Our gait laboratory studies assisted walking with paralysed subjects. We want a powered lower-body exoskeleton that leads the wearer's legs through a recorded gait while he balances on crutches. We will build and maintain it ourselves.

1. We build two a year. Parts and outside work should stay under EUR 30,000 a machine.
2. The first wearer weighs up to 70 kg. He measures 410 mm from hip to knee, 400 mm from knee to ankle, 282 mm across the hips and 325 mm round mid-thigh. The next one's thigh is 20 mm longer.
3. Mass without the tether: 20 kg at most.
4. It must pass between parallel bars 650 mm apart.
5. Hip: at least 50 degrees forward and 15 back, at 80 degrees/s. Knee: straight to 80 degrees, at 100 degrees/s, never past straight. Ankle: 15 degrees up and 25 down, with the toe held clear in the swing.
6. Short torque peaks: 68 N m at the hip, 60 N m at the knee.
7. Standing on one leg loads the hip with 77 N m sideways, a knee held at 45 degrees with 130 N m, and the ankle at the end of its travel with 110 N m. The feet must carry 700 N, and so must the trunk and thigh supports if he slumps.
8. The pelvis must tilt at least 1.5 degrees each way, but the unsupported hip may sink no more than 15 mm.
9. Our floor cabinet has a 24 V, 30 A supply and four motor amplifiers, each limited to 11.5 A. The machine may draw 520 W at its rating. The gait programmer needs the angle of each driven joint and the load under heel and forefoot.
10. When power fails or someone presses stop, the joints must hold. An assistant must then be able to move them by hand.
11. Two assistants put it on the wearer without tools. Use is indoors, dry and level, for a few minutes at a time.

**Design reasoning**

### What one leg has to bear

With 15.6 kg allowed for the machine, it and the wearer weigh about 86 kg, or 844 N. Leaving out the set-back of the knee's axis, which helps, the knee at 45 degrees of bend stands 405 × sin 22.5° = 155 mm off the line from hip to ankle, which gives the brief's 130 N m. That holding load, not the drive's 60 N m, sizes the knee.

Four amplifiers mean four motors, for hips and knees. The ankles get springs and stops.

### Keeping the motors inside 650 mm

| Question | Taken | Weighed against | Why it loses |
|---|---|---|---|
| Place of the hip motor | along the thigh, through a worm | on the hip axis, outside the thigh | the thigh's outer face is 220 mm from the middle; a 105 mm motor makes 2 × 325 = 650 mm before any gearbox |
| Knee drive | worm on a toothed sector, 40.4 mm pitch radius | screw pulling a 40 mm lever | 45 degrees off square the lever shrinks to 28 mm: 4.6 kN instead of 3.2 |
| Hip reduction | worm and two spur stages, 188:1 | the knee's 160:1 train | it peaks at 60 N m, not 68 |
| Leg tubes, 22 × 1.5 | 42CrMo4, quenched and tempered | 6061-T6, same size | 280 MPa against a yield of 276 |
| Shells | printed nylon | moulded shells | every wearer needs new tools, for two machines a year |

### One motor, two gear trains

All four joints use the same 24 V, 100 W brushed motor: 0.32 N m at 3,000 rpm and 5.2 A. One motor type and one set of shields serve the cost aim. The amplifiers allow 2.2 times the rated current.

- **Hip:** 24 × 44/18 × 64/20 = 188. At 0.6 for the worm and 0.86 for the spur gears, that gives 31 N m rated, 68 peak and 95 degrees/s.
- **Knee:** a 4:1 planetary gearbox and a sector of a 40-tooth wheel make 160. At 0.9 × 0.6, that gives 27.6 N m rated, 60 peak and 112 degrees/s.

The hip gears lie between two 6 mm thigh plates, 32 mm apart. At the peak, the 44-tooth gear takes about 1,130 N over a 9 mm face at module 1. That is some 400 MPa at the root of its pinion, so these gears are case-hardened.

### A knee that holds without current

The braked knee puts 130 / 0.0404 = 3.22 kN on the sector's teeth and along the worm.

- **Teeth:** 3,217 / (14 × 6.28 × 0.125) = 293 MPa if one tooth takes everything. Aluminium bronze yields at about 400; cast phosphor bronze, near 150, would fail.
- **Worm bearings:** each combined needle and thrust bearing is rated at 7.2 kN axially. The gearbox's hexagon shaft slides in the worm, so its gears take no thrust; only its case backs the upper bearing.
- **Brake:** a worm of 8.2 degrees lead can creep back. About 130/160 × 0.37 × 0.9 = 0.27 N m reaches the motor, where the brake holds 0.6. The hip's brake holds 0.3 N m against 0.11.
- **Tube:** 130,000 / 464 = 280 MPa in the plain section, and about 355 at the thigh tube's rear hole. The yield is at least 750.
- **Joint to the thigh:** a register on the knee block fits a pocket in the housing. Its straight walls are 27.3 mm long and bear over 5.6 mm: 6 × 130,000 / (5.6 × 27.3²) = 187 MPa, against 276.

Horns on the shank meet a 7 mm pin at both ends of the range.

### Hips that give a little sideways

Each hip carrier hangs on a fore-and-aft pin and swings 2 degrees to a metal stop each way, with a rubber buffer. The free hip sinks 2 × 192 × sin 2° = 13.4 mm. Three degrees would make 20.

The hip's bolts screw into metal sleeves in the corset, so no nylon is clamped. An aluminium band joins both hips round the back. It is let into the nylon, which is 8 mm thick there instead of 3.

### The foot under its stop

The ankle's stop pin stands 36 mm from the axis and takes 110 / 0.036 = 3.1 kN. A bare 3 mm foot plate, 110 mm wide, would see 110,000 / 165 = 667 MPa. So the outer bracket is milled in one with a keel, 13 mm deep, that runs forward to the ball. It lies free in the sole, which leaves the load on the three force sensors. A tension spring lifts the toe.

### Made for two machines a year

| Pieces | Material | Process, and what it asks |
|---|---|---|
| Corset, leg shells and fronts, gear guards | PA12 | nylon powder printing; bosses, lips and rivet seats are grown in |
| Thigh plates | 7075-T6 | laser, then all seats in one set-up |
| Hip carriers and brackets, shank heads, ankle forks, outer foot brackets | 7075-T6 | milling |
| Knee housings and blocks, worm boxes, tube clamps | 6061-T6 | milling; the tube seats are reamed, the worm box's is milled |
| Leg tubes | 42CrMo4 | sawn stock, drilled in a jig |
| Worms | 42CrMo4 at the hip, 20MnCr5 at the knee | turned, hardened, ground; the knee's needles run on the worm itself |
| Worm wheels, knee sectors | phosphor bronze, CuAl10 | throated teeth milled on a dividing head |
| Spur gears | 16MnCr5; hip sector 42CrMo4 | hobbed, hardened |
| Foot plates | 5052-H32 | laser and bend, 3 mm inside radius |
| Inner leg bars | stainless 304 | laser; the thigh's is also bent |
| Soles, mats, treads | plywood, cork, rubber | cut from sheet |

The motors' magnets and armatures, brakes, gearboxes, bearings, potentiometers, sensors, plugs and leg straps are bought. Motor cans and shields are turned, in steel and aluminium.

### Cables from the chest down

The tether ends at a board on the chest, which holds the stop relays. The stop button sits in the block behind it. One harness a leg runs through a latching plug, round the hip to a small board on the thigh, and on to motors and sensors. It has a loop at each joint.

### Assembly, dressing and service

1. Hip drive, gears and carrier go onto the inner thigh plate; the outer plate closes them in.
2. Thigh shell, thigh tube, knee, lower leg and foot follow. The knee sector enters 5 mm behind its place and slides forward into the worm.
3. Each leg is pinned to the corset back; the corset front comes last.

To dress the wearer, the assistants unhook eight corset loops, pull two plugs and open the leg straps. The tether still ties the corset front to the right hip, so they lay it aside there. For the longer thigh, tube, knee and shell move down by one hole. With the power off, a 5 mm hexagon key winds any driven joint against its brake.

### Verdict on each need

1. **Cost:** not costed; parts and outside work must be priced against the EUR 30,000 before anything is ordered. One motor type, printed shells and stock tube serve it.
2. **Fit:** met; 410 or 430 mm thigh, 400 mm shank, 282 mm between the hip pads, and about 350 mm round the inside of the shell at mid-thigh.
3. **Mass:** to be weighed on the first machine. The allowance is 15.6 kg, but it may come out nearer 18. The stiffer tubes asked for under 8 add 1.2 kg, and each further millimetre of foot plate 0.2, which makes 19.4. Even then the knee still sees less than 130 N m, as the standing shank and foot don't bear on it.
4. **Width:** met, about 560 mm over the cables with both legs swung out to their stops.
5. **Motion:** met, but for the knee's straight end. Hip 60 forward and 20 back at 95 degrees/s; knee 0 to 90 at 112; ankle 20 up and 30 down. That the knee never passes straight isn't shown: at 0 its axis lies 405 × sin 6° = 42 mm behind the line from hip to ankle, which puts the links 12 degrees past straight. Where the wearer's own knee then stands must be worked out from the shells before release; if it is past straight, the horns must move. Toe clearance is to be tested.
6. **Peaks:** not shown yet; the calculation gives 68 and 60 N m, with nothing to spare. Both figures need a worm friction of 0.085 or less, so measure them after running in. If they fall short, the reductions must rise; the speeds asked for allow up to 225:1 at the hip and 180:1 at the knee. The knee is sure to straighten under full weight only from about 20 degrees on one leg and 40 on two; it doesn't raise the wearer from a seat.
7. **Standing loads:** not met at the outer knee bearing; the rest is to be tested.
   - At the ends of the knee's range I estimate little margin on a single sector tooth. The sector must run one tooth further at each end; the room in its pocket has to be worked out.
   - The outer knee bearing may see 3.5 kN radially, from sideways tilting, against about 3.1, if the inner hinge doesn't help; nothing wider fits under its disc. It must become a 6301, rated at about 4.1, under a disc 2 mm deeper and on a pin 2 mm longer.
   - The hip's roller bearings may see 11 kN against 13.
   - The inner foot bracket may yield locally at its front bend relief; inspect it after the proof load. The foot plates need thicker sheet, sized for that corner and with a wider bend so that it doesn't crack, at some cost in mass.
   - Both 700 N cases need a proof load too.
8. **Pelvis:** the tilt is met, with 2 degrees each way. The sink isn't: it is 13.4 mm by geometry, and under load the thigh tube's free 113 mm alone adds 384 × 77,000 × 113 / (206,000 × 5,100) = 3.2 mm. The stops must close to 1.6 degrees, which makes 10.7 mm; they are fitted by measurement, as 0.1 degree is only 0.05 mm there. The stride as drawn tilts the pelvis by 1.8, so the steps must be slightly shorter. If the shells don't help, the longer thigh's free 133 mm and the shank tube's 206 bring the bending to 3.2 × 339 / 113 = 9.6 mm, and the sink to 20. So both tubes must be 28 × 4.5 between their seats, 4.7 times as stiff, which leaves about 13. What the rest of leg and corset give is to be tested.
9. **Supply and signals:** the signals are met for walking only; the power is right at its limit and is to be measured: 4 × 5.2 × 24 = 499 W, and 20 to 22 W for brakes and relays. If it passes 520 W, the brakes must be held open at a lower voltage. All four motors at peak torque and full speed would ask 46 A of the 30 A supply, so the gait must not call for that. The sole signals fade within about 20 s, so they show steps, not standing weight. Resistive force sensors, packed to the same 5 mm, must replace the piezo discs; they keep the two leads each, but their drift under a standing load is to be checked.
10. **Holding:** met on calculation for hips and knees, which an assistant then winds with the key; the ankles are only sprung and don't hold. That stays open: the laboratory must be asked whether this need covers them, and if so, each needs a lock. A very slippery worm cuts the knee brake's margin from 2.2 to about 1.3.
11. **Dressing:** no tools are needed; to be tried with two assistants. Whether the motors stay cool enough over a few minutes' walk has to be worked out from the recorded gait.

### Before anyone stands on these knees and feet

The model that follows has none of the changes asked for under 7, 8 and 9. Those under 7 hold up its release, as a failed knee or foot drops the wearer; so does the check of the knee's straight end under 5. The other two must be in before the first gait trial.

design.py (build123d, millimetres) builds the pieces and their assembly, and ends with product, the parts list, where each made piece names the folder of its shop programs. Its other words: bodies: what moves as one, the first standing still; joins: how the copies of a body hold; joints: a tree, each at 0 in the pose drawn; stops: copies that meet at the end of a range; couples: gears, screws, belts and cables; springs: their two ends; cables: drawn only; order: each copy with the way it comes from, and how far; show: about six seconds of the product at work; bends: pressed aside as the other moves; carries: the load of its use; yearly: how many are made in a year; spec: the ratings, loads, sizes and flows of such a product; drives: what moves each axis; tools: tool points with their payload; balances: it walks, flies, swims or balances; tolerances: datums, sizes and fits that matter, by piece. Part 1 of 4:

FILE: design.py
from collections import defaultdict, namedtuple
from math import acos, asin, atan2, cos, degrees, hypot, pi, prod, radians, sin, sqrt, tan

from build123d import *


# A leg's pieces are drawn with X to the rear, Y up along the link and Z across.
# A name that ends in _O is a distance outward from the plane of the leg tubes.

Hole = namedtuple("Hole", "at along d depth kind sink turn", defaults=("drill", 0, 0))  # kind: drill, flat, seat, slot, ream, blind ream, tap or blind tap
X, Y, Z, BACK_X, BACK_Y, BACK_Z = (1, 0, 0), (0, 1, 0), (0, 0, 1), (-1, 0, 0), (0, -1, 0), (0, 0, -1)
PITCH = {2.5: 0.45, 3: 0.5, 4: 0.7, 5: 0.8, 6: 1, 20: 1}
CLEAR = {2.5: 2.9, 3: 3.4, 4: 4.5, 5: 5.5, 6: 6.6}
FITTED = {5: 5.1, 6: 6.1}  # for screws that carry a joint's torque in shear
SINK = {3: 6.9, 4: 9.2, 5: 11.4}  # for ISO 10642 heads
LEAD_IN = 0.4
SLOT_ROOM = 0.6  # a dowel's slot is so much longer than wide
DOWEL_POSITION = 0.02  # the zone that two round dowel holes keep to, reamed in one set-up on the mill
BEARINGS = {"30202": (15, 35, 11.75), "6201": (12, 32, 10), "71800": (10, 19, 5), "NX10": (10, 19, 18), "698": (8, 19, 6), "696": (6, 15, 5)}  # bore, outside, width
CONE_W, CUP_W = 11, 10  # the inner and the outer ring of a 30202
NEEDLES_W, THRUST_D, THRUST_LIP = 13, 17, (16, 1)  # an NX10's needle part, its shaft washer, and the washer's step under the cap


def polar(r, angle, about=(0, 0)):
    return about[0] + r * cos(radians(angle)), about[1] + r * sin(radians(angle))


def seat(number):
    """Size, depth and kind of the K7 seat that a bearing is pressed into."""
    return round(BEARINGS[number][1] - 0.01, 2), BEARINGS[number][2], "seat"


def mouth(hole):
    """The diameter of a hole's countersink or lead-in, if it has one."""
    return hole.sink or (hole.d + 2 * LEAD_IN if hole.kind in ("ream", "blind ream", "seat") and hole.d >= 6 else 0)


def down(spots, z, *hole):
    return [Hole((x, y, z), BACK_Z, *hole) for x, y in spots]


def up(spots, z, *hole):
    return [Hole((x, y, z), Z, *hole) for x, y in spots]


def hole_and_slot(pair):
    """Of two dowels the first locates; the second only clocks, in a slot that points at the first."""
    first, second = pair
    return [first, second._replace(kind="slot", turn=degrees(atan2(second.at[1] - first.at[1], second.at[0] - first.at[0])))]


# ---------------------------------------------------------------- skeleton
THIGH, SHANK, ANKLE_HEIGHT, LEG_Y = 410, 400, 115, 195
SET_BACK = 6  # standing, thigh and shank lean so much, and the knee axis lies behind the load line
SWAY_Y, SWAY_O, SWAY_RANGE = 58, -3, 2  # the sideways hip axis; on its stop the free hip hangs 13 low, and the swinging foot still clears
HIP_FORWARD, HIP_BACK, KNEE_BEND, TOES_UP, TOES_DOWN = 60, 20, 90, 20, 30
WEARER_LEG = [(7, 0, -178, -110), (3.3, -25, -173, -75), (1, -50, -70, -55)]  # thigh, shank and foot of a wearer of 70 kg: mass, and its middle on the link
ON_ONE_LEG = {"sway": 77, "knee": 130, "ankle": 110}  # N m from wearer and machine: on the sway stop, on a knee braked at 45 degrees, and on the ankle stop
STRIDE = {"left": 20, "right": -4}

# ---------------------------------------------------------------- corset
CORSET_WALL, SEAM_GAP, RIDGE_SLOPE = 3, 1, 0.1
# Rows: height, front, back, half width, fullness, slope toward the back.
WAIST_ROWS = [(10, -110, 122, 162, 3, 0), (58, -111, 119, 161, 3, 0), (106, -113, 112, 155, 2.9, 0), (154, -114, 112, 146, 2.7, 0),
              (200, -114, 124, 151, 2.6, 0.04), (247, -113, 137, 161, 2.6, RIDGE_SLOPE)]
CREASE_ROWS = [(70, -108, 117, 160, 3.05, 0), (80, -113, 116, 159, 3, 0)]  # the front tucks in under the belly
BELLY_ROWS = [CREASE_ROWS[1], *WAIST_ROWS[2:]]
CHEST_ROWS = [(256, -117, 144, 167, 2.6, RIDGE_SLOPE), (305, -115, 142, 168, 2.6, 0.07), (356, -107, 141, 165, 2.6, 0.03), (409, -93, 135, 160, 2.6, 0)]
BELT = {10: 5, 58: 5, 106: 5, 154: 3.5, 200: 1}  # by row: round the pelvis the back is so much thicker, for the moment of standing on one leg
TOP_RIM = [374, 373, 370, 361, 340, 310, 292, 290, 320, 366, 392, 399, 400]  # every 15 degrees from the breastbone to the spine
BOTTOM_RIM = [24, 32, 50, 46, 33, 25, 23, 23, 23, 23, 23, 23, 23]
SEAM = [(-88, 0), (-60, 98), (-51, 143), (-47, 420)]
HIP_SEAT_O, BACKING_O, HIP_PLATE_T, BACKING_T = -32, -46, 3, 2
HIP_PLATE_BOX, HIP_SEAT_FOOT, HIP_SEAT_DEPTH = (-26, 32, 44, 118), (-38, 30, 62, 136), 26  # the seat slopes out into the wall
HIP_COLUMNS, HIP_ROWS = (-16, 9, 34), (52, 80, 108)
HIP_BOLTS = [(x, y) for y in HIP_ROWS for x in HIP_COLUMNS]
SLEEVE_D, SLEEVE_CLEAR, SLEEVE_L = 7.1, 7.5, HIP_SEAT_O - BACKING_O + BACKING_T  # clinched M5 stand-offs take the bolts' load off the nylon, and end flush inside
BACKING_HOLES = down(HIP_BOLTS, BACKING_T, SLEEVE_D, BACKING_T)
BAND_T, BAND_W, BAND_LEG, LINER_T, PAD_T = 2, 30, 72, 3, 6  # the band is let into the corset's wall
BAND_HALF, BAND_HOLES = LEG_Y + BACKING_O + BAND_T, [(x - HIP_PLATE_BOX[0], 0) for x in HIP_COLUMNS]
BAND_CORNER, BAND_BACK = [(26, 20), 4, (56, 87)], (16, 500)  # flats, and bends as (angle, inside radius)

# Closures: x, y, z of the loop's front bar; heading, droop and lean of the loop; turn of the strap. Each loop snaps into a catch.
CLOSURES = [(-114, 80, 294, 24, 3, -4, 31), (-112, 76, 212, 26, 3, 6, 35), (-115, 64, 146, 20, 3, -8, 35), (-117, 58, 111, 14, 19, -10, 22)]
CATCH_W, CATCH_SCREW, CATCH_Z, CATCH_X, CATCH_INSERT = 10, 10.5, (-3.4, 2.8), (-4, 15), 6  # about the hooked wire
CATCH_SLOT, CATCH_BARB, TONGUE_ROOT = 2.8, 0.8, 6.5
WIRE, LOOP_R, LOOP_GAP = 2.5, 4, 0.4
CLOSURE_LOOP, LEG_LOOP = (64, 21), (13, 37)  # between the wire's centres; the leg loop takes 30 mm webbing
LEATHER, STRAP_W, RIVET_GRIP, RIVET_HOLE, RIVET_SINK = 1.5, 13, 8, 3.1, 2  # the rivets' inner heads lie sunk, clear of the wearer
STRAP_FLAT, STRAP_BEND, STRAP_TAIL, STRAP_RIVETS = 33, (16, 60), 22, (6, 15)
FOLD = [(210, LEATHER), 4.7, (-30, LEATHER)]  # round the wire and back onto itself
STRAP_PATH = [STRAP_TAIL, (-STRAP_BEND[0], STRAP_BEND[1]), STRAP_FLAT, *FOLD, 26]
CHAPE_T, CHAPE_W, CHAPE_FLAT, CHAPE_CURL, CHAPE_GRIP, CHAPE_RIVETS = 1, 30, 20, (290, 1.4), 4, [(6, -8), (6, 8)]

BLOCK, BLOCK_AT = (66, 200, 20), (-121, 0, 215)
BLOCK_POCKET, BLOCK_FLOOR, BUTTON_Z, BOARD_T = (48, 192), 4, 12, 1.6
BLOCK_BAY, BAY_PITCH = (61, 80), 94  # between the board's screws the pocket widens, to clear the sockets' pegs and pins
VENT_D, VENTS = 4, [k * y for k in (1, -1) for y in range(17, 80, 12)]
BLOCK_SCREWS = [(x, y) for x in (-12, 12) for y in (-55, 55)]
BOARD_SCREWS = [(x, y) for x in (-28.5, 28.5) for y in (-94, 0, 94)]
LEG_SOCKETS, TETHER_SOCKETS, STOP_SOCKET_Y = (-51, -70), (31, 64), 73  # along the chest board, for motors and for signals
SOCKET_X, PEG_OUT = (BLOCK[0] / 2 - 18.7, BLOCK[0] / 2 - 10.4), (10.05, 5.82)  # the mouths of the Mega-Fit and Micro-Fit sockets lie flush with the edges
SOCKET_PEGS = [(k * (SOCKET_X[kind] + PEG_OUT[kind]), along[kind] + y) for k, along, pegs in ((-1, TETHER_SOCKETS, (8.55, 11.35)), (-1, LEG_SOCKETS, (0, 3.85)), (1, LEG_SOCKETS, (0, 3.85)))
               for kind, half in enumerate(pegs) for y in {half, -half}]
BLOCK_HOLES = [*down(BLOCK_SCREWS, BLOCK_FLOOR, CLEAR[4], BLOCK_FLOOR), *down(BOARD_SCREWS, BLOCK[2], 3, 10, "blind tap"),
               Hole((0, BLOCK[1] / 2, BUTTON_Z), BACK_Y, 8.2, 4), *[Hole((k * BLOCK[0] / 2, y, BUTTON_Z), (-k, 0, 0), VENT_D, 3) for k in (1, -1) for y in VENTS]]
HOOD, HOOD_AT, HOOD_TURN, HOOD_TILT = (34, 44, 18), (-81, 136, 250), 44, 7  # one hooded plug for each leg
SOCKET_L, SOCKET_SCREWS, HOOD_CLAMP = 28, [(-34, -15), (-34, 15)], 8
PLUG_NOSE, LATCH = (8, 34, 12), (24, 1, 8, 0.6)  # a spring latch on each edge: length, thickness, width, barb

# ---------------------------------------------------------------- gearing
SPUR_M, SECTOR_TEETH, IDLER_TEETH, SPUR_W, BACKLASH = 1.5, 64, 20, 12, 0.08
PINION_M, PINION_TEETH, GEAR_TEETH, GEAR_W = 1, 18, 44, 9
WORM_M, WORM_D, HIP_TEETH, KNEE_TEETH, WHEEL_W, WORM_PLAY = 2, 14, 24, 40, 10, 0.22
KNEE_FACE, KNEE_RIM_R, KNEE_WEB = 14, 34, 5  # the knee sector's toothed rim is wider than its hub, and a thinner web joins the two
WHEEL_TIP, WHEEL_CROWN = 1.1 * WORM_M, 0.005  # the wheels' flanks wrap round the worm and bear on it across their width, eased toward both faces
HELIX = degrees(asin(WORM_M / WORM_D))
WHEEL_M = WORM_M / cos(radians(HELIX))
LEAD = pi * WHEEL_M
GROOVE_DEPTH = 2.25 * WORM_M
GROOVE_ROOT = LEAD / 2 - 2.5 * WORM_M * tan(radians(20))
HIP_CENTRES, KNEE_CENTRES = (WORM_D + HIP_TEETH * WHEEL_M) / 2, (WORM_D + KNEE_TEETH * WHEEL_M) / 2
WORM_EFFICIENCY, SPUR_EFFICIENCY = 0.6, 0.86  # a polished worm of 8.2 degrees lead, starting in grease at a friction of 0.085
GEARBOX_RATIO, GEARBOX_EFFICIENCY, OVERLOAD = 4, 0.9, 2.2  # OVERLOAD: the amplifiers' current limit, over a motor's rated current
TRAIN = (270, 254, 204)  # the way from each gear to the next
IDLER_AT = polar(SPUR_M * (SECTOR_TEETH + IDLER_TEETH) / 2, TRAIN[0])
LAYSHAFT_AT = polar(SPUR_M * IDLER_TEETH, TRAIN[1], IDLER_AT)
PINION = polar(PINION_M * (GEAR_TEETH + PINION_TEETH) / 2, TRAIN[2], LAYSHAFT_AT)
HIP_SECTOR_ARC, KNEE_SECTOR_ARC = (208.1, 303.8), (76, 194)

# ---------------------------------------------------------------- hip bracket and carrier
BRACKET_X, BRACKET_W, BRACKET_Y, BRACKET_H, WEB_T, LUG_T, RIB = sum(HIP_COLUMNS[1:]) / 2, 57, (45, 88), 36, 6, 8, (12, 16)
BRACKET_O = HIP_SEAT_O + HIP_PLATE_T
LUG_X = (BRACKET_W - LUG_T) / 2
LUG_SCREWS = [(x, y) for x in (-LUG_X, LUG_X) for y in (68, 82)]
BRACKET_DOWELS = (51, 82)  # under the rib; they pass the hip's torque to the hip plate
HIP_PLATE_DOWELS = down([(BRACKET_X, y) for y in BRACKET_DOWELS], HIP_PLATE_T, 6, HIP_PLATE_T, "ream")
BRACKET_DOWEL_HOLES = up([(0, y) for y in BRACKET_DOWELS], 0, 6, 9.5, "blind ream")
BRACKET_HOLES = [*down([(x - BRACKET_X, y) for x in HIP_COLUMNS[1:] for y in HIP_ROWS[:2]], WEB_T, CLEAR[5], WEB_T),
                 *down(LUG_SCREWS, BRACKET_H, 4, 10, "blind tap"),
                 Hole((BRACKET_W / 2, SWAY_Y, SWAY_O - BRACKET_O), BACK_X, 8, BRACKET_W, "ream")]
ARM_T, ARM_EYES, ARM_EYE_R = 4, [(-12, 79), (104, 89)], 8
ARM_OUTLINE = [(-12, 87), (40, 91), (58, 96), (104, 97), (104, 81), (84, 80), (58, 52), (-7, 52), (-9, 72)]
ARM_SCREWS = [(BRACKET_X + x, y) for x, y in LUG_SCREWS]
HARNESS_D, P_CLIP, CLIP_TAB, CLIP_SPACER = 10, (12, 0, 7), 1, 4  # P_CLIP: the cable's middle, from the foot of the clip's screw hole
HARNESS_CLIP, TETHER_CLIP = (ARM_SCREWS[2], 135), (ARM_SCREWS[1], 180)  # the screw that holds it, and its turn
CARRIER_O, CARRIER_T, HUB_D, HEAD_TOP, SWAY_FLOAT = -12, 18, 44, 86.5, 0.3  # SWAY_FLOAT: of the carrier's head and its two bush flanges between the lugs
HEAD_X = [BRACKET_X + k * (BRACKET_W / 2 - LUG_T - 1 - SWAY_FLOAT / 2) for k in (-1, 1)]
BUFFER_AT, BUFFER_L, BUFFER_ROOM = (BRACKET_X, 73), 21.2, (11, 5, "flat")  # it cushions the landing on each stop, and swells into a recess
HUB_L = CARRIER_T + SPUR_W
_, CUP_D, HIP_BEARING_W = BEARINGS["30202"]
CUP_SEAT = CUP_D - 0.03  # the cups of the hip's roller bearings sit tight in the aluminium
SECTOR_SCREWS, SECTOR_DOWEL = [polar(33, 231), polar(33, 281)], polar(33, 256)
CARRIER_HOLES = [*up(SECTOR_SCREWS, 0, 11, 10, "flat"), *up(SECTOR_SCREWS, 10, CLEAR[6], CARRIER_T - 10), *up([SECTOR_DOWEL], 0, 6, CARRIER_T, "ream"),
                 *up([BUFFER_AT], 0, *BUFFER_ROOM), *up([BUFFER_AT], BUFFER_ROOM[1], 8, CARRIER_T - BUFFER_ROOM[1]), *down([BUFFER_AT], CARRIER_T, *BUFFER_ROOM),
                 Hole((HEAD_X[1], SWAY_Y, CARRIER_T / 2), BACK_X, 12, HEAD_X[1] - HEAD_X[0], "ream"),
                 *down([(0, 0)], HUB_L, CUP_SEAT, HUB_L, "seat")]
HIP_SECTOR_HOLES = [*down([(0, 0)], SPUR_W, HUB_D, SPUR_W, "seat"), *down(SECTOR_SCREWS, SPUR_W, 6, SPUR_W, "tap"), *down([SECTOR_DOWEL], SPUR_W, 6, SPUR_W, "ream")]

# ---------------------------------------------------------------- turned pieces: steps as (diameter, from, to), and a bevel if it is large
PIN_D = 7.95  # runs in bushes of 8
BUSH = [(12.04, -4, 0), (16, 0, 1)], [(8, -4, 1)]
HINGE_BUSH = [(12.04, -3, 0), (16, 0, 2.8)], [(8, -3, 2.8)]
HIP_PIN = [(14.99, -43.5, 0), (20, 0, 2), (5.9, 2, 9)], []
HIP_PIN_HOLES = up([(0, 0)], -43.5, 6, 12, "blind tap")
PIN_CAP_D, PIN_CAP_T = 62, 2
CONE_GAP, CUP_GAP = HUB_L - 2 * CONE_W, HUB_L - 2 * HIP_BEARING_W
BEARING_SPACER = [(19, 0, CONE_GAP)], [(15.2, 0, CONE_GAP)]  # between the hip's cones, faced so that the pair has no end play
HUB_SLEEVE = [(CUP_SEAT + 0.05, 0, CUP_GAP)], [(30, 0, CUP_GAP)]  # between its cups
FELT_RING = (HUB_D - 1, CUP_D + 1, 0, 1)  # on each thigh plate; it wipes the end of the hub and keeps the rollers' grease in
PLATE_SPACER, STAND_OFF = ([(10, 0, 32)], [(CLEAR[5], 0, 32)]), ([(14, 0, 24)], [(CLEAR[5], 0, 24)])
STOP_POST, STOP_PIN_D = ([(10.04, -6, 0), (14, 0, 14)], []), 7
STOP_PIN = [(STOP_PIN_D + 0.04, 0, 20)], []  # knee and ankle
STOP_POST_HOLES = [Hole((7, 0, 8), BACK_X, 6, 14, "tap")]
IDLER = [(PIN_D, -18, -11.9), (10, -11.9, 6), (SPUR_M * (IDLER_TEETH + 2), 6, 17.9), (PIN_D, 17.9, 23)], []
LAYSHAFT = [IDLER[0][0], (9.8, -11.9, 6 - GEAR_W), (10.03, 6 - GEAR_W, 6), *IDLER[0][2:]], []
LAY_GEAR, GEAR_DOWELS = ([(PINION_M * (GEAR_TEETH + 2), 6 - GEAR_W, 6)], [(10, 6 - GEAR_W, 6)]), [polar(8.5, a) for a in range(0, 360, 90)]
LAYSHAFT_HOLES = up(GEAR_DOWELS, 6, 3, SPUR_W, "ream")
GEAR_DOWEL_HOLE = 3.05  # the press fit alone centres the lay gear and carries its torque; the dowels, with this room, keep it from creeping
LAY_GEAR_HOLES = [*down(GEAR_DOWELS, 6, GEAR_DOWEL_HOLE, GEAR_W, "ream"), *down([polar(14.5, a + 22.5) for a in range(0, 360, 45)], 6, 7, GEAR_W)]
PINION_SHAFT = [(8, -44, -35.9), (11.96, -35.9, -19.5), (15, -19.5, -4.5), (PINION_M * (PINION_TEETH + 2), -4.5, 6.5), (12, 6.5, 17.9), (PIN_D, 17.9, 23)], []
THRUST_COLLAR = [(10, -38, -37.4), (16, -37.4, -36)], [(8.1, -38, -36)]
KEY, KEY_O, KEY_SEAT, KEYWAY_TO = (4, 14), -28, 3.5, 7.8  # two keys DIN 6885 A 4 x 4 x 14
WORM_WHEEL = [(HIP_TEETH * WHEEL_M + 2 * WHEEL_TIP, -5, 5), (22, 5, 11.5)], [(12, -5, 11.5)]
WORM_WHEEL_HOLES = up([polar(14, a + 22.5) for a in range(0, 360, 45)], -WHEEL_W / 2, 5, WHEEL_W)
KNEE_PIN = [(10, -31, -21.5), (11.99, -21.5, 42.5), (15, 42.5, 43.5)], []
KNEE_PIN_HOLES = down([(0, 0)], KNEE_PIN[0][-1][2], 8, 58)  # it is hollow, to be light


def clevis_pin(grip):
    """A headed pin with a groove for a DIN 6799 clip of size 6."""
    return [(PIN_D, -grip - 3, -grip - 0.85), (6, -grip - 0.85, -grip - 0.1), (PIN_D, -grip - 0.1, 0), (15, 0, 2.5)], []


HIP_DISC = [(72, 0, 9)], [(20.1, 0, 2), (6, 2, 9)]
HIP_DISC_GROOVE = (68, 54, 0, 7)  # it lightens the disc from behind
HIP_DISC_SCREWS = [polar(18.5, a) for a in range(0, 360, 90)]
HIP_DISC_HOLES = [*down(HIP_DISC_SCREWS, 9, 13, 7, "flat"), *down(HIP_DISC_SCREWS, 2, CLEAR[5], 2)]
KNEE_DISC = [(64, 0, 6)], [(32.05, 0, 3.5), (24, 3.5, 5)]
KNEE_DISC_SCREWS = [polar(25, a) for a in range(45, 360, 90)]
KNEE_DISC_HOLES = [*down([polar(12, a) for a in range(12, 360, 90)], 6, 9, 6), *down(KNEE_DISC_SCREWS, 6, CLEAR[4], 6, "drill", SINK[4])]

# ---------------------------------------------------------------- drives: z runs from the motor's face along the worm
MOTOR_D, MOTOR_L, BRUSH_Z, MOTOR_TURN, SET_SCREW_Z, MOTOR_TORQUE, MOTOR_RPM = 54, 105, -87, 45, 14, 0.32, 3000
MAGNET_GAP = 16  # brushes and poles both lie on a motor's X, so that it commutates in these gaps and pulls alike both ways
CAN_SEAMS = [(MOTOR_D - 0.6, z - 0.8, z) for z in (-76, -11)]  # fine grooves part the magnets' length from the two end bands
CAN = [(MOTOR_D, -102, CAN_SEAMS[0][1]), CAN_SEAMS[0], (MOTOR_D, CAN_SEAMS[0][2], CAN_SEAMS[1][1]), CAN_SEAMS[1], (MOTOR_D, CAN_SEAMS[1][2], -3)], [(51, -102, -3)]
CAN_HOLES = [Hole((MOTOR_D / 2, 0, BRUSH_Z), BACK_X, 10, 2.5), Hole((-MOTOR_D / 2, 0, BRUSH_Z), X, 10, 2.5), Hole((0, MOTOR_D / 2, BRUSH_Z), BACK_Y, 9, 2.5)]
FLOATING_SEAT, SHAFT_FLAT = 15.01, 2.5  # the motor bearings slide, so that the worm's own bearings take its thrust
FRONT_SHIELD = [(50.95, -9, -3), (MOTOR_D, -3, 0), (18.96, 0, 3)], [(FLOATING_SEAT, -9, -3.7), (11, -3.7, 2), (13.5, 2, 3)]
REAR_SHIELD = [(MOTOR_D, -MOTOR_L, -102), (50.95, -102, -96)], [(11, -102, -101.3), (FLOATING_SEAT, -101.3, -96)]
MOTOR_SCREWS, TIE_RODS, BRAKE_SCREWS = [polar(21, a) for a in range(0, 360, 90)], [polar(21, a) for a in (105, 285)], [(0, -13), (0, 13)]
KNEE_BRAKE = [(48, -23, -9)], [(19, -23, -14), (34.2, -14, -11), (14.2, -11, -9)]
KNEE_BRAKE_DISC = [(14, -22, -13.9), (34, -13.9, -11.1), (14, -11.1, -10)], [(8, -22, -10)]
KNEE_BRAKE_SCREWS = [(y, -x) for x, y in TIE_RODS]  # of its four holes, the tie rods pass through the other two
FRONT_SHIELD_HOLES = [*down([polar(MOTOR_SCREWS[0][0], a) for a in range(MOTOR_TURN, 360, 90)], 0, 4, 9, "tap"), *down(TIE_RODS + BRAKE_SCREWS + KNEE_BRAKE_SCREWS, 0, 3, 9, "tap")]  # it takes either brake
SHIELD_POCKETS = [polar(17, a + k) for a in (15, 195) for k in (-50, 0, 50)]  # they lighten the rear shield from inside
REAR_SHIELD_HOLES = [*up(TIE_RODS, -MOTOR_L, 9, 3, "flat"), *up(TIE_RODS, -102, CLEAR[3], 6), *down(SHIELD_POCKETS, REAR_SHIELD[0][-1][2], 12, 6, "flat")]
RATING_T, RATING_W, RATING_PATH = 0.5, 16, [(80, MOTOR_D / 2)]
FLANGE_T, HIP_MESH, KNEE_MESH, WINDOW_ROOM, WINDOW_R = 4, 37, 70, 1, 3.5
WORM_SHIM = 0.5  # picked with the cap tight, so that the worm has 0.01 to 0.03 of end play between its bearings
GEARBOX_D, GEARBOX_L = 22, 28  # the knee's planetary gearbox lies in the neck of the worm tube, and sets the worm so much further on
HIP_TUBE = [(56, 0, FLANGE_T), (22, FLANGE_T, 69.8)], [(19, 0, 69.8)]
KNEE_TUBE = [(MOTOR_D, 0, FLANGE_T), (26, FLANGE_T, 36), (23.97, 36, 151.5)], [(GEARBOX_D, 0, GEARBOX_L + 3), (19, GEARBOX_L + 3, 144), (20, 144, 151.5)]  # M20 x 1; it ends short, so that its cap clamps the sleeve
HIP_WINDOW, KNEE_WINDOW = (36, WHEEL_W + 2 * WINDOW_ROOM), (50, KNEE_FACE + 2 * WINDOW_ROOM)
FLANGE_SCREWS = [(20, -6), (20, 6)]
HIP_TUBE_HOLES = [*down(MOTOR_SCREWS[1:], FLANGE_T, CLEAR[4], FLANGE_T, "drill", SINK[4]), *up(FLANGE_SCREWS, 0, CLEAR[4], FLANGE_T, "drill", SINK[4]), Hole((-11, 0, SET_SCREW_Z), X, 8, 4)]
KNEE_TUBE_HOLES = [*down(MOTOR_SCREWS, FLANGE_T, CLEAR[4], FLANGE_T, "drill", SINK[4]), Hole((-13, 0, SET_SCREW_Z), X, 8, 5)]
NOSE_SCREWS = (5, -32)
KNEE_TUBE_HOLES += [Hole((-12, 0, KNEE_MESH - y), X, 2.5, 3, "tap") for y in NOSE_SCREWS]
WORM_OD, WORM_BEVEL, WORM_NECK = WORM_D + 2 * WORM_M, 3, 8.8
WORM_HUB = [(10.01, 3, 8), (12, 8, 9), (16, 9, 19)]
HIP_WORM = [*WORM_HUB, (WORM_NECK, 19, 26), (WORM_OD, 26, 48, WORM_BEVEL), (WORM_NECK, 48, 60), (12, 60, 62), (10.01, 62, 67)], []
# The needles of two NX 10 bearings run on the knee worm's hardened journals, and their thrust washers lie against its collars
KNEE_WORM = [(10.01, 4, 21), (15, 21, 24), (WORM_NECK, 24, 30), (WORM_OD, 30, 54, WORM_BEVEL), (WORM_NECK, 54, 60), (15, 60, 63), (10.01, 63, 80)], []
KNEE_GROOVE = KNEE_MESH - GEARBOX_L + LEAD / 2  # half a turn on, the groove takes a tooth of the straight knee's sector
WORM_HOLES = [Hole((0, 0, 3), Z, 6, 18, "blind ream"), Hole((8, 0, SET_SCREW_Z), BACK_X, 4, 6.5, "tap")]
WIND_KEY, WIND_SOCKET, WIND_DEPTH, PLUG_HOLE = 5, 5.1, 5, 8  # with the power off, a hexagon key in the worm's far end winds the joint against its brake
DRIVE_DEPTH, DRIVE_MOUTH = 7, KNEE_WORM[0][0][1]  # the gearbox's hexagon shaft slides in a like socket in the knee worm's near end, and so takes no thrust
DRIVE_HOLE = Hole((0, 0, DRIVE_MOUTH), Z, WIND_KEY, DRIVE_DEPTH + 1, "drill", 6.6)
KNEE_CAP_NOSE = GEARBOX_L + KNEE_WORM[0][-1][1] + BEARINGS["NX10"][2] + WORM_SHIM
KNEE_CAP = [(18.5, KNEE_CAP_NOSE, 145.5), (20, 145.5, 150), (18.5, 150, 152), (30, 152, 160)], [(15, KNEE_CAP_NOSE, 146)]
KNEE_CAP_HOLES = [*down([(-10, 0), (10, 0)], 160, 3, 4, "flat"), *down([(0, 0)], 160, PLUG_HOLE, 14)]  # for a pin spanner, and for the winding key
TUBE_SLEEVE = [(28, 117, 152)], [(24.1, 117, 152)]
HIP_CAP_T, HIP_CAP_HEEL, SADDLE_D = 6, 32, HIP_TUBE[0][1][0] + 0.1
HIP_CAP_HOLES = [*up(FLANGE_SCREWS, 0, CLEAR[4], HIP_CAP_T), *down([(0, 0)], HIP_CAP_T, PLUG_HOLE, HIP_CAP_T + 1)]
BOX_HALF, BOX_T, BOX_WORM_Z, BOX_POCKET, BOX_FRONT = 33, 27, -12, (55, 19), 3  # the wheel's axis is the origin, z = 0 the open face
BOX_SCREWS, BOX_DOWELS = [(x, y) for x in (-17, 18) for y in (-28, 28)], [(28, -28), (28, 28)]
BOX_HOLES = [*down(BOX_SCREWS, 0, 4, 8, "blind tap"), *down(BOX_DOWELS, 0, 4, 7, "blind ream"), *down([(0, 0)], -BOX_POCKET[1], *seat("698")),
             *[Hole((x - HIP_CENTRES, k * BOX_HALF, BOX_WORM_Z + z), (0, -k, 0), 4, 10, "tap") for x, z in FLANGE_SCREWS for k in (1, -1)]]

# ---------------------------------------------------------------- thigh frame
PLATE_T, GAP_IN_O, GAP_OUT_O, PLATE_HEAD = 6, -13, 19, ((4, 0), 38)
OUTER_OUTLINE = [(42, 0), (40, -52), (20, -203), (-15, -203), (-16, -186), (-32, -178), (-48, -116), (-48, -95), (-28, -80), (-34, 0)]
INNER_OUTLINE = [(40, 4), (63, -1), (64, -20), (40, -30), (38, -60), (20, -203), (-15, -203), (-18, -137), (-63, -137), (-63, -71), (-28, -71), (-30, -28), (-65, -10), (-65, 9), (-28, 9)]
SIGHT_HOLES = [((-12, -47), 12), ((-15, -74), 12), ((32, -33), 9), ((29, -52), 10), ((26, -70), 10), ((23, -88), 11)]
INNER_WINDOWS, CLAMP_DOWELS = [((1, -146), 14)], [(11, -165), (11, -195)]
SPACER_AT, SHELL_SCREW_AT, CLAMP_SCREWS, TAG_POSTS = (19, -107), (14, -127), [(0, -170), (0, -190)], [(-37, -121), (-26, -171)]
SEAL, MOTOR_SEAL = (15, 26, 6), (6, 15, 4)  # DIN 3760
GUARD_WALL, GUARD_SCREW, GUARD_R, GUARD_ARC, GUARD_HUB = 2, (-23, -54), 53, (176, 364), 62  # the guard shuts the sector in over its whole swing
GUARD_OUTLINE = [(-28, -30), (-28, -72), (-51, -91), (-51, -112), (-43, -120), (-2, -120), SPACER_AT, (32, -97), (39, -30)]  # round the spur gears
NOSE_ROOM = (-2.5, 19.5)  # the carrier's rear nose comes down so far, up to this height in the guard
POT_EARS = [(-19, 0), (19, 0)]
STOPS = [((-56, -1), 97, 35, 26), ((54, -11), 82, 80, 68)]  # post, the screw's direction, its length, its head below the post
STOP_MARGIN = 2
PLATE_HOLES = [*down([(0, 0)], PLATE_T, 15, PLATE_T, "ream"), *down([IDLER_AT, LAYSHAFT_AT], PLATE_T, 12, PLATE_T, "ream")]
OUTER_HOLES = [*PLATE_HOLES, *down([PINION], PLATE_T, 12, PLATE_T, "ream"), *down(HIP_DISC_SCREWS, PLATE_T, 5, PLATE_T, "tap"), *down(TAG_POSTS, PLATE_T, 3, PLATE_T, "tap"),
               *down([SPACER_AT], PLATE_T, CLEAR[5], PLATE_T), *down(CLAMP_SCREWS, PLATE_T, FITTED[6], PLATE_T)]
INNER_HOLES = [*PLATE_HOLES, *down([PINION], PLATE_T, SEAL[1], PLATE_T + 0.4, "seat"), *down([GUARD_SCREW], PLATE_T, CLEAR[4], PLATE_T),
               *down([s[0] for s in STOPS], PLATE_T, 10, PLATE_T, "ream"), *down(CLAMP_DOWELS, PLATE_T, 3, PLATE_T, "ream"), *down([SPACER_AT], PLATE_T, 5, PLATE_T, "tap"), *down(CLAMP_SCREWS, PLATE_T, 6, PLATE_T, "tap"),
               *down([(PINION[0] + x, PINION[1] + y) for x, y in BOX_SCREWS], PLATE_T, CLEAR[4], PLATE_T), *down([SHELL_SCREW_AT], PLATE_T, CLEAR[5], PLATE_T),
               *hole_and_slot(down([(PINION[0] + x, PINION[1] + y) for x, y in BOX_DOWELS], PLATE_T, 4, PLATE_T, "ream")), *down([(x, IDLER_AT[1]) for x, _ in POT_EARS], PLATE_T, 3, PLATE_T, "tap")]
TAG_BOARD, TAG_BOARD_MID = (34, 102), 6
TAG_SOCKETS = {"harness": 50, "signals": 36, "hip angle": 17, "knee angle": 9, "sole": 1, "hip motor": -12, "knee motor": -36.3}  # along its middle
TAG_PEGS = [(k * 8.02, TAG_SOCKETS[name] - 3.18) for name in ("harness", "hip motor", "knee motor") for k in (1, -1)]  # of the upright Mega-Fit sockets
TAG_PITCH = (Vector(TAG_POSTS[0]) - Vector(TAG_POSTS[1])).length
TUBE_D, TUBE_WALL, TUBE_SEAT, SPIGOT_D, SPIGOT_SEAT = 22, 1.5, 22.1, 19.14, 19.2  # the spigots are bonded into the shank tube's reamed ends, and then riveted
CLAMP_BOX, CLAMP_SLIT = (-15, -203, 15, -157), 4  # its front is slit, so that the two screws squeeze it onto the tube
GAP = GAP_OUT_O - GAP_IN_O
GUARD_H = GAP - 0.5
CLAMP_HOLES = [*down(CLAMP_SCREWS, GAP, FITTED[6], GAP), *hole_and_slot(up(CLAMP_DOWELS, 0, 3, 4.5, "blind ream")), Hole((0, CLAMP_BOX[1], -GAP_IN_O), Y, TUBE_SEAT, CLAMP_BOX[3] - CLAMP_BOX[1], "ream")]
NECK_SCREWS, NECK_BOX = [(0, 64), (0, 84)], (-14, 52, 14, 94)
NECK_DOWELS = [(-10.5, 56), (10.5, 90)]  # they line up the knee's block and cheek
REGISTER, REGISTER_H, REGISTER_PLAY, REGISTER_ROOM = (14, 39, 5.5), 6, 0.06, 0.3  # on the block; it fits a pocket in the housing's neck, and passes the knee's torque
REGISTER_AT, REGISTER_BAND = (0, (NECK_BOX[1] + NECK_BOX[3]) / 2), 0.02  # its walls and the pocket's are each finished in one set-up
THIGH_TUBE = (NECK_BOX[1] - THIGH, -141)
LENGTH_STEP = 20  # for a taller wearer, tube, knee and thigh shell move down by one hole
COLLAR_Y, COLLAR_T, COLLAR_R, COLLAR_SCREW_X, COLLAR_ARM_O = -280, 16, 17, -22, (-33, -11)
THIGH_TUBE_HOLES = [*down([*CLAMP_SCREWS, (0, CLAMP_SCREWS[0][1] + LENGTH_STEP)], TUBE_D / 2, FITTED[6], TUBE_D),
                    *down([(0, y - THIGH) for _, y in NECK_SCREWS], TUBE_D / 2, FITTED[5], TUBE_D), Hole((TUBE_D / 2, COLLAR_Y, 0), BACK_X, FITTED[5], 3)]
COLLAR_HOLES = [*down([(0, 0)], COLLAR_T / 2, TUBE_SEAT, COLLAR_T, "ream"), Hole((COLLAR_R, 0, 0), BACK_X, 5, 7, "tap"),
                Hole((COLLAR_SCREW_X, COLLAR_ARM_O[0], 0), Y, CLEAR[5], COLLAR_ARM_O[1] - COLLAR_ARM_O[0])]

# ---------------------------------------------------------------- knee: z = 0 is the housing's inner face
KNEE_O, HOUSING_T, NOSE_T, NECK_T, POCKET_T, NOSE_Y, NOSE_R, POCKET_R, SHOULDER_Y = 13, 26, 28, 20, 20, (-47, 34), 12, 44, 51
HOUSING_OUTLINE = [(-KNEE_CENTRES, NOSE_Y[1]), (-33, NOSE_Y[1]), (-22, SHOULDER_Y), (28, SHOULDER_Y), (33, 12), (33, -32), (24, NOSE_Y[0]), (-KNEE_CENTRES, NOSE_Y[0])]
POCKET_OUTLINE = [(0, POCKET_R), (21, POCKET_R), (27, 10), (27, -10), (16, -POCKET_R), (0, -POCKET_R)]
SECTOR_ENTRY = 5  # the sector is put in so far behind its place, and slid forward into the worm
TRACK_T, TRACK_R = (NOSE_T + KNEE_FACE) / 2 + WINDOW_ROOM, KNEE_RIM_R - 1.5  # under the sector's rim the pocket is deeper
COVER_T, COVER_SCREWS = 1, [(-17, 46), (-30, -42), (25, -36)]
HOUSING_HOLES = [*down(NECK_SCREWS, NECK_T, FITTED[5], NECK_T, "drill", SINK[5]), *down(KNEE_DISC_SCREWS, HOUSING_T, 4, HOUSING_T - POCKET_T, "tap"), *up(COVER_SCREWS, 0, 3, 7, "blind tap"),
                 Hole((-KNEE_CENTRES, NOSE_Y[0], NOSE_T / 2), Y, 24, NOSE_Y[1] - NOSE_Y[0], "ream"), *down([(0, 0)], HOUSING_T, seat("6201")[0], HOUSING_T - POCKET_T + 1, "seat"),
                 *[Hole((-KNEE_CENTRES - NOSE_T / 2, y, NOSE_T / 2), X, CLEAR[2.5], 2.5) for y in NOSE_SCREWS]]
KNEE_BLOCK_HOLES = [*down(NECK_SCREWS, KNEE_O + REGISTER_H, FITTED[5], 2 * KNEE_O + REGISTER_H), Hole((0, NECK_BOX[3], 0), BACK_Y, TUBE_SEAT, NECK_BOX[3] - NECK_BOX[1], "ream"),
                    *up(NECK_DOWELS, -KNEE_O, 3, 4.5, "blind ream")]
CHEEK_T, CHEEK_R, KNEE_STOP = 10, 22, (0, 28)
STOP_BOSS = (16, 0, 2.5)  # it backs the stop pin up to the shank head
CHEEK_SEAT, KNEE_SHIM = 8.5, 0.5  # the depth of the inner bearing's seat, and the shim between the sector and the outer bearing
CHEEK_BEARING_O = BEARINGS["6201"][2] - KNEE_O - CHEEK_SEAT
CHEEK_HOLES = [*down(NECK_SCREWS, 0, 5, CHEEK_T, "tap"), *down(POT_EARS, 0, 3, CHEEK_T, "tap"), *down([KNEE_STOP], STOP_BOSS[2], STOP_PIN_D, CHEEK_T + STOP_BOSS[2], "ream"),
               *hole_and_slot(down(NECK_DOWELS, 0, 3, 4.5, "blind ream")), *down([(0, 0)], 0, seat("6201")[0], CHEEK_SEAT, "seat")]
HEAD_HALF, BOSS_D, BOSS_O, SET_SCREW_TURN = 10, 36, 22, 192
WHEEL_SCREWS, WHEEL_DOWELS, WHEEL_CIRCLE = (45, 225), (135, 315), 12
KNEE_SECTOR_HOLES = [*down([(0, 0)], WHEEL_W / 2, 12, WHEEL_W, "ream"), *down([polar(WHEEL_CIRCLE, a) for a in WHEEL_SCREWS], WHEEL_W / 2, 5, WHEEL_W, "tap"),
                     *down([polar(WHEEL_CIRCLE, a) for a in WHEEL_DOWELS], WHEEL_W / 2, 6, WHEEL_W, "ream")]

# ---------------------------------------------------------------- shank
SHANK_TUBE, SPIGOT_END, TUBE_RIVETS, SHELL_SCREWS = (-346, -50), -100, (-62, -90, -334), (-110, -235, -314)
SHANK_TUBE_HOLES = [*down([(0, y) for y in TUBE_RIVETS], TUBE_D / 2, 4.1, TUBE_D), *down([(0, y) for y in SHELL_SCREWS], TUBE_D / 2, CLEAR[5], TUBE_D)]
BRACE_ENDS, BRACE_W, BAR_T = [(40, -45), (0, SHELL_SCREWS[2])], 13, 3
HEAD_SCREWS, HEAD_DOWELS = ([polar(WHEEL_CIRCLE, a + 2 * SET_BACK) for a in angles] for angles in (WHEEL_SCREWS, WHEEL_DOWELS))
COVER_ACCESS = (32, -30)  # the driver reaches the knee cover's rear screw through here
HEAD_HOLES = [*down([(0, 0)], BOSS_O, 12, BOSS_O + HEAD_HALF, "ream"), *up(HEAD_SCREWS, -HEAD_HALF, 9.5, 16, "flat"), *down(HEAD_SCREWS, BOSS_O, CLEAR[5], 16),
              *down(HEAD_DOWELS, BOSS_O, 6, 11, "blind ream"), *down(BRACE_ENDS[:1], HEAD_HALF, 5, 2 * HEAD_HALF, "tap"), *down([COVER_ACCESS], HEAD_HALF, 7, 2 * HEAD_HALF),
              *down([(0, y) for y in TUBE_RIVETS[:2]], HEAD_HALF, 4.1, 2 * HEAD_HALF), Hole((*polar(CHEEK_R, SET_SCREW_TURN), 0), (*polar(-1, SET_SCREW_TURN), 0), 5, 17, "tap")]
# Shell rows: height, front, back, inner side, outer side. Rims: heights every 30 degrees from the back, by way of the outer side.
SHELL_WALL, FRONT_WALL, SHELL_FULLNESS = 3, 1.6, 2.3
THIGH_ROWS = [(-365, -52, 32, -143, -36), (-265, -55, 37, -160, -40), (-162, -58, 48, -177, -47)]
BRIM_ROWS = [(-148, -59, 64, -180, -48), (-70, -61, 56, -181, -50)]  # the brim flares into a seat at the back
THIGH_TOP, THIGH_BOTTOM = [-125, -100, -82, -78, -78, -80, -92, -120, -130, -133, -136, -136], [-290, -303, -328, -346, -355, -358, -359, -360, -360, -352, -325, -300]
SHANK_ROWS = [(-365, -40, 29, -108, -20), (-290, -51, 28, -114, -19), (-215, -63, 26, -127, -19), (-140, -75, 22, -136, -20), (-65, -87, 14, -135, -22)]
SHANK_TOP, SHANK_BOTTOM = [-78, -75, -72, -71, -75, -81, -84, -81, -75, -71, -72, -75], [-358] * 12
# Each shell has a front that lifts off to take the leg. It lies on a lip at each seam, and two straps through the loops draw it down.
# Seams: the angles of the outer and the inner one, below and above. Loops: height, and angle. Straps: the angle of their rivets, and their slant.
Shell = namedtuple("Shell", "rows brim top bottom seams loops anchor slant")
THIGH_SHELL = Shell(THIGH_ROWS, BRIM_ROWS, THIGH_TOP, THIGH_BOTTOM, [(118, 212), (100, 217)], [(-205, 224), (-290, 224)], 92, 12)  # its loops lie behind the inner seam
SHANK_SHELL = Shell(SHANK_ROWS, [], SHANK_TOP, SHANK_BOTTOM, [(135, 231), (135, 268)], [(-172, 280), (-272, 280)], 114, 0)
SEAM_GAPS, SEAM_LAP = (2.5, 0.6), 3.5  # in degrees
WEBBING, WEBBING_W, WEBBING_TAIL, WEBBING_FOLD = 1.2, 30, 9, 55  # the end behind the rivets, and the end that is folded back, in degrees
BAR_W, BAR_X, BAR_LIP, BAR_END_R, EYE_R, HINGE_O, HINGE_GAP = 16, -24, 2, 5, 12, -143, 3  # the inner knee hinge lies in line with the knee axis
PIN_EYE, BUSH_EYE = (down([(0, 0)], BAR_T, d, BAR_T, "ream") for d in (8, 12))
THIGH_BAR_BEND, THIGH_BAR_RIVETS, SHANK_BAR_RIVETS = (10, 4), (22, 80, 142), (-92, -136)
THIGH_BAR_PATH = [42, THIGH_BAR_BEND, 152]
ANKLE_BAR_OUTLINE, ANKLE_BAR_RIVETS = [(-7, 0), (7, 0), (7, 28), (11, 42), (11, 85), (-23, 85), (-23, 42), (-7, 28)], [(-14, 78), (2, 78), (-6, 51)]

# ---------------------------------------------------------------- ankle and foot
FORK_W, FORK_SLOT, FORK_SLOT_TOP, FORK_END, ANKLE_STOP, ARM_RIVETS = 24, 6.2, 44, 94, polar(36, 283), [(0, 26), (0, 38)]
FORK_TOP, TONGUE_W = SHANK + SHANK_TUBE[0], 15
SPIGOT_SEATS = [Hole((0, SHANK_TUBE[1], 0), BACK_Y, SPIGOT_SEAT, SHANK_TUBE[1] - SPIGOT_END + 1, "blind ream"), Hole((0, SHANK_TUBE[0], 0), Y, SPIGOT_SEAT, FORK_END - FORK_TOP + 1, "blind ream")]
FORK_HOLES = [*down([(0, 0)], HEAD_HALF, 8, 2 * HEAD_HALF, "ream"), *down([ANKLE_STOP], HEAD_HALF, STOP_PIN_D, 2 * HEAD_HALF, "ream"),
              *down([*ARM_RIVETS, (0, SHANK + TUBE_RIVETS[2])], HEAD_HALF, 4.1, 2 * HEAD_HALF), *down([(0, SHANK + SHELL_SCREWS[2])], HEAD_HALF, CLEAR[5], 2 * HEAD_HALF)]

SPRING_ARM_T, SPRING_EYE, SPRING_EYE_R, HOOK_HOLE = 6, (-40, 18), 6, 4
SPRING_ARM_HOLES = [*down(ARM_RIVETS, SPRING_ARM_T, 4.1, SPRING_ARM_T), *down([SPRING_EYE], SPRING_ARM_T, HOOK_HOLE, SPRING_ARM_T)]
SPRING_D, SPRING_WIRE, SPRING_COILS, SPRING_FREE, SPRING_HOOK = 13, 1.6, 36, 80, 9  # lifts the level foot with 2 N m; plate and wearer's foot weigh on it with 1.2
TOE, HEEL, FOOT_W, TOE_R, HEEL_R = -208, 86, 110, 50, 34  # the foot has X to the rear, Y across and Z up
FOOT_T, MAT_T, SOLE_T, TREAD_T, MAT_INSET, FOOT_BEND_R = 3, 5, 9, 3, 2, 3
FOOT_AXIS = ANKLE_HEIGHT - MAT_T - SOLE_T - TREAD_T
STIRRUP_X, STIRRUP_R, TOE_EYE, RELIEF, SLOT_PLAY = (-42, 46), 14, (-122, 18), (3, 8), 0.4
FOOT_TAGS = [(20, 50), (31, 22)]
STOP_PLATE_T, STOP_PLATE_FOOT, STOP_PLATE_RIVETS = 2.5, [(-40, 37), (10, 37), (10, 53), (35, 63)], [(-24, 43), (-10, 43), (4, 43)]  # it doubles the outer stirrup round the stop's slot
STOP_PLATE_HOLES = [*down([(0, FOOT_AXIS)], STOP_PLATE_T, HINGE_BUSH[0][1][0] + 0.1, STOP_PLATE_T, "ream"), *down(STOP_PLATE_RIVETS, STOP_PLATE_T, 4.1, STOP_PLATE_T)]
# The outer stirrup reaches under the foot plate with a ledge, and its keel carries the ankle stop's moment forward to the ball
LEDGE_X, LEDGE_T, STIRRUP_BLEND = (-54, STIRRUP_X[1]), 4.5, 12
NOTCH_X, NOTCH_ROOM = (LEDGE_X[0] + 0.5, LEDGE_X[1] + 1), 0.3  # where it passes the plate's edge
KEEL_Y, KEEL_W, KEEL_H, KEEL_ROOM = -45, 10, 13, 1  # it lies free in mat and sole, so that the sensors carry the plate
KEEL_LINE = [(-142, -LEDGE_T), (-56, -KEEL_H), (-18, -KEEL_H), (32, -LEDGE_T), (LEDGE_X[1], -LEDGE_T)]  # its underside
KEEL_SCREWS = [(x, KEEL_Y) for x in (-137, TOE_EYE[0], -104, -88, -72, -2, 14, 41)]
FOOT_HOLES = [Hole((0, FOOT_W / 2, FOOT_AXIS), BACK_Y, 12, FOOT_T, "ream"), *down(KEEL_SCREWS, FOOT_T, CLEAR[3], FOOT_T, "drill", SINK[3])]
STIRRUP_HOLES = [Hole((0, -FOOT_W / 2, FOOT_AXIS), Y, 12, FOOT_T, "ream"), *[Hole((x, -FOOT_W / 2, z), Y, 3, FOOT_T, "tap") for x, z in FOOT_TAGS],
                 *[Hole((x, -FOOT_W / 2, z), Y, 4.1, FOOT_T) for x, z in STOP_PLATE_RIVETS], *up(KEEL_SCREWS, -KEEL_H, 3, KEEL_H, "tap")]
SENSOR_D, SENSORS, CHANNEL_W, LEAD_EXIT = 25, [(52, 0), (-130, -24), (-130, 24)], 7, 24
ARCH, SOLE_WINDOW, SOLE_GRID = (-40, 4), (28, 34, 5), (35, 44, 4, 2)  # between heel and ball the sole bears little, and is lightened


# ================================================================ features that many pieces share
STANDING = (Align.CENTER, Align.CENTER, Align.MIN)
HANGING = (Align.CENTER, Align.CENTER, Align.MAX)


def rounds(spots, d, z0, z1, mode=Mode.SUBTRACT):
    with Locations(*[(x, y, z0) for x, y in spots]):
        Cylinder(d / 2, z1 - z0, align=STANDING, mode=mode)


def drill(holes):
    for h in holes:
        if h.kind == "slot":
            with BuildSketch(Plane(h.at, x_dir=(*polar(1, h.turn), 0), z_dir=h.along)) as oblong:
                SlotCenterToCenter(SLOT_ROOM, h.d)
            extrude(oblong.sketch, h.depth, dir=h.along, mode=Mode.SUBTRACT)
            continue
        with Locations(Plane(h.at, z_dir=h.along).location):
            Cylinder(h.d / 2, h.depth, align=STANDING, mode=Mode.SUBTRACT)
            if h.kind == "blind tap":
                Cylinder((h.d - PITCH[h.d]) / 2, h.depth + 3 * PITCH[h.d], align=STANDING, mode=Mode.SUBTRACT)
            if h.kind == "blind ream":
                Cylinder(h.d / 2 - 0.1, h.depth + 1, align=STANDING, mode=Mode.SUBTRACT)
            if mouth(h):
                Cone(mouth(h) / 2, h.d / 2, (mouth(h) - h.d) / 2, align=STANDING, mode=Mode.SUBTRACT)


def outline(points, mode=Mode.ADD):
    area = sum(a[0] * b[1] - b[0] * a[1] for a, b in zip(points, [*points[1:], points[0]]))
    Polygon(*(points if area > 0 else points[::-1]), align=None, mode=mode)


def patch(x0, y0, x1, y1, r=0, mode=Mode.ADD):
    with Locations(((x0 + x1) / 2, (y0 + y1) / 2)):
        RectangleRounded(x1 - x0, y1 - y0, r, mode=mode) if r else Rectangle(x1 - x0, y1 - y0, mode=mode)


def slot(a, b, width, mode=Mode.ADD):
    SlotCenterPoint(((a[0] + b[0]) / 2, (a[1] + b[1]) / 2), b, width, mode=mode)


def blend(sketch, inside, outside=0):
    """Rounds the inside corners of a sketch's outline, and then the outside ones."""
    for r, hollow in ((inside, True), (outside, False)):
        face, picked = sketch.sketch_local.faces()[0], []
        edges = face.outer_wire().edges()
        for v in face.outer_wire().vertices():
            a, b = [(e % t) * (1 - 2 * t) for e in edges for t in (0, 1) if ((e @ t) - Vector(v)).length < 1e-4]
            if (a + b).length > 0.05 and face.is_inside(Vector(v) + (a + b).normalized() * 0.05) != hollow:
                picked.append(v)
        if r and picked:
            fillet(picked, r)


def contour(steps, way=1):
    """The (r, z) line of an outside (way 1) or a bore (way -1), with a lead-in on every edge that stands out."""
    points = []
    for k, (d, z0, z1, *bevel) in enumerate(steps):
        drops = [way * (d - steps[j][0]) / 2 if 0 <= j < len(steps) else 1 for j in (k - 1, k + 1)]
        groove = [0 <= j < len(steps) and steps[j][2] - steps[j][1] < 0.9 for j in (k - 1, k + 1)]
        c = bevel[0] if bevel else min(LEAD_IN, (z1 - z0) / 4)
        points += [(d / 2 - way * c, z0), (d / 2, z0 + c)] if drops[0] > 0.6 and not groove[0] else [(d / 2, z0)]
        points += [(d / 2, z1 - c), (d / 2 - way * c, z1)] if drops[1] > 0.6 and not groove[1] else [(d / 2, z1)]
    return list(dict.fromkeys(points))


def bore_contour(outside, inside):
    """The same for the bore of a turned piece: a blind end keeps its corner."""
    points = contour(inside, -1)
    if inside[0][1] > outside[0][1]:
        points[:2] = [(inside[0][0] / 2, inside[0][1])]
    if inside[-1][2] < outside[-1][2]:
        points[-2:] = [(inside[-1][0] / 2, inside[-1][2])]
    return points


def half_section(outside, inside):
    with BuildSketch(Plane.XZ) as section:
        outline([(0, outside[0][1]), *contour(outside), (0, outside[-1][2])])
        if inside:
            outline([(0, inside[0][1]), *bore_contour(outside, inside), (0, inside[-1][2])], Mode.SUBTRACT)
    return section.sketch


def turned(steps, holes=()):
    with BuildPart() as piece:
        revolve(half_section(*steps), Axis.Z)
        drill(holes)
    return piece.part


def gap_half(r, pitch, teeth, play):
    """Half the angle of a gap between 20 degree involute teeth, at the radius r."""
    involute = lambda at: (lambda angle: tan(angle) - angle)(acos(min(pitch * cos(radians(20)) / at, 1)))
    return degrees(pi / teeth / 2 + play / pitch / 2 + involute(r) - involute(pitch))


def gap_angles(teeth, arc=(0, 360)):
    """Where the gaps of a wheel lie that has a tooth on +X."""
    return [angle for k in range(teeth) if arc[0] < (angle := (k + 0.5) * 360 / teeth) < arc[1]]


def tooth_gaps(module, teeth, play, arc=(0, 360)):
    pitch = module * teeth / 2
    root, tip = pitch - 1.25 * module, pitch + 1.1 * module
    foot, half = max(pitch * cos(radians(20)), root), lambda r: gap_half(r, pitch, teeth, play)
    with BuildSketch() as gap:
        with BuildLine():
            for k in (1, -1):
                ThreePointArc(*[polar(r, k * half(r)) for r in (foot, (foot + tip) / 2, tip)])
            radial = [polar(foot, half(foot))] if foot > root else []
            Polyline(*radial, polar(root, half(foot)), polar(root, -half(foot)), *[(x, -y) for x, y in radial])
            Polyline(polar(tip, half(tip)), (tip + module, 0), polar(tip, -half(tip)))
        make_face()
    return [Rot(0, 0, a) * gap.face() for a in gap_angles(teeth, arc)]


def wheel_flank(teeth, width, z, side):
    """At the height z the worm's thread acts as a rack: the points of the flank that it rolls onto the wheel, from the root to past the tip."""
    pitch, middle, lean = teeth * WHEEL_M / 2, WORM_D / 2, tan(radians(20))
    play = WORM_PLAY / 2 + WHEEL_CROWN * (2 * z / width) ** 2
    thread = lambda u: side * (LEAD / 4 + play - lean * (hypot(u, z) - middle)) + LEAD * atan2(z, u) / 2 / pi  # u runs from the worm's axis toward the wheel's
    slope = lambda u: (thread(u + 0.01) - thread(u - 0.01)) / 0.02
    steep = 1 + slope(middle - WORM_M) ** -2
    first, last = sqrt((middle + WHEEL_TIP) ** 2 - z ** 2), middle - (sqrt(pitch ** 2 + steep * ((pitch + 1.4 * WORM_M) ** 2 - pitch ** 2)) - pitch) / steep
    points = []
    for u in (first - max(first - last, WORM_M / 4) * k / 6 for k in range(7)):
        x, y = pitch + middle - u, (middle - u) / slope(u)  # they touch where the thread's normal passes through the pitch point
        points.append(polar(hypot(x, y), degrees(atan2(y, x) - (y - thread(u)) / pitch)))
    return points


def wheel_gap(teeth, width, z):
    """A section of the gap on +X, with a round root."""
    flanks, root = [wheel_flank(teeth, width, z, side) for side in (1, -1)], sqrt((WORM_D / 2 + 1.25 * WORM_M) ** 2 - z ** 2)
    with BuildSketch(Plane.XY.offset(z)) as gap:
        with BuildLine():
            Spline(*flanks[0][::-1])
            ThreePointArc(flanks[0][0], ((teeth * WHEEL_M + WORM_D) / 2 - root, LEAD * atan2(z, root) / 2 / pi), flanks[1][0])
            Spline(*flanks[1])
            Line(flanks[1][-1], flanks[0][-1])
        make_face()
    return gap.sketch.face()


def throated_gaps(teeth, width, arc=(0, 360)):
    with BuildPart() as gap:
        loft([wheel_gap(teeth, width, k * (width + 0.8) / 6) for k in range(-3, 4)])
    return [Rot(0, 0, a) * gap.part for a in gap_angles(teeth, arc)]


def stations(path, t):
    """Where each flat or bend of a bent strip starts, and where the strip ends: X along it, Z off its underside."""
    places = [Location()]
    for leg in path:
        if isinstance(leg, tuple):
            centre = leg[1] + t if leg[0] > 0 else -leg[1]
            places.append(places[-1] * Pos(0, 0, centre) * Rot(0, -leg[0], 0) * Pos(0, 0, -centre))
        else:
            places.append(places[-1] * Pos(leg, 0, 0))
    return places


def strip_section(path, t):
    places = stations(path, t)
    spot = lambda place, z: tuple((place * Pos(0, 0, z)).position)[::2]
    with BuildSketch(Plane.XZ) as section:
        with BuildLine():
            for leg, a, b in zip(path, places, places[1:]):
                for z in (0, t):
                    if isinstance(leg, tuple):
                        ThreePointArc(spot(a, z), spot(a * stations([(leg[0] / 2, leg[1])], t)[1], z), spot(b, z))
                    else:
                        Line(spot(a, z), spot(b, z))
            for end in (places[0], places[-1]):
                Line(spot(end, 0), spot(end, t))
        make_face()
    return section.sketch


def oval_point(x0, x1, y0, y1, fullness, angle):
    """The point of a full oval that lies at an angle round its middle."""
    u, v = polar(1, angle)
    scale = (abs(u) ** fullness + abs(v) ** fullness) ** (-1 / fullness)
    return (x0 + x1 + (x1 - x0) * u * scale) / 2, (y0 + y1 + (y1 - y0) * v * scale) / 2


def ring(points):
    return Edge.make_spline([Vector(p) for p in points], periodic=True, parameters=list(range(len(points) + 1)))
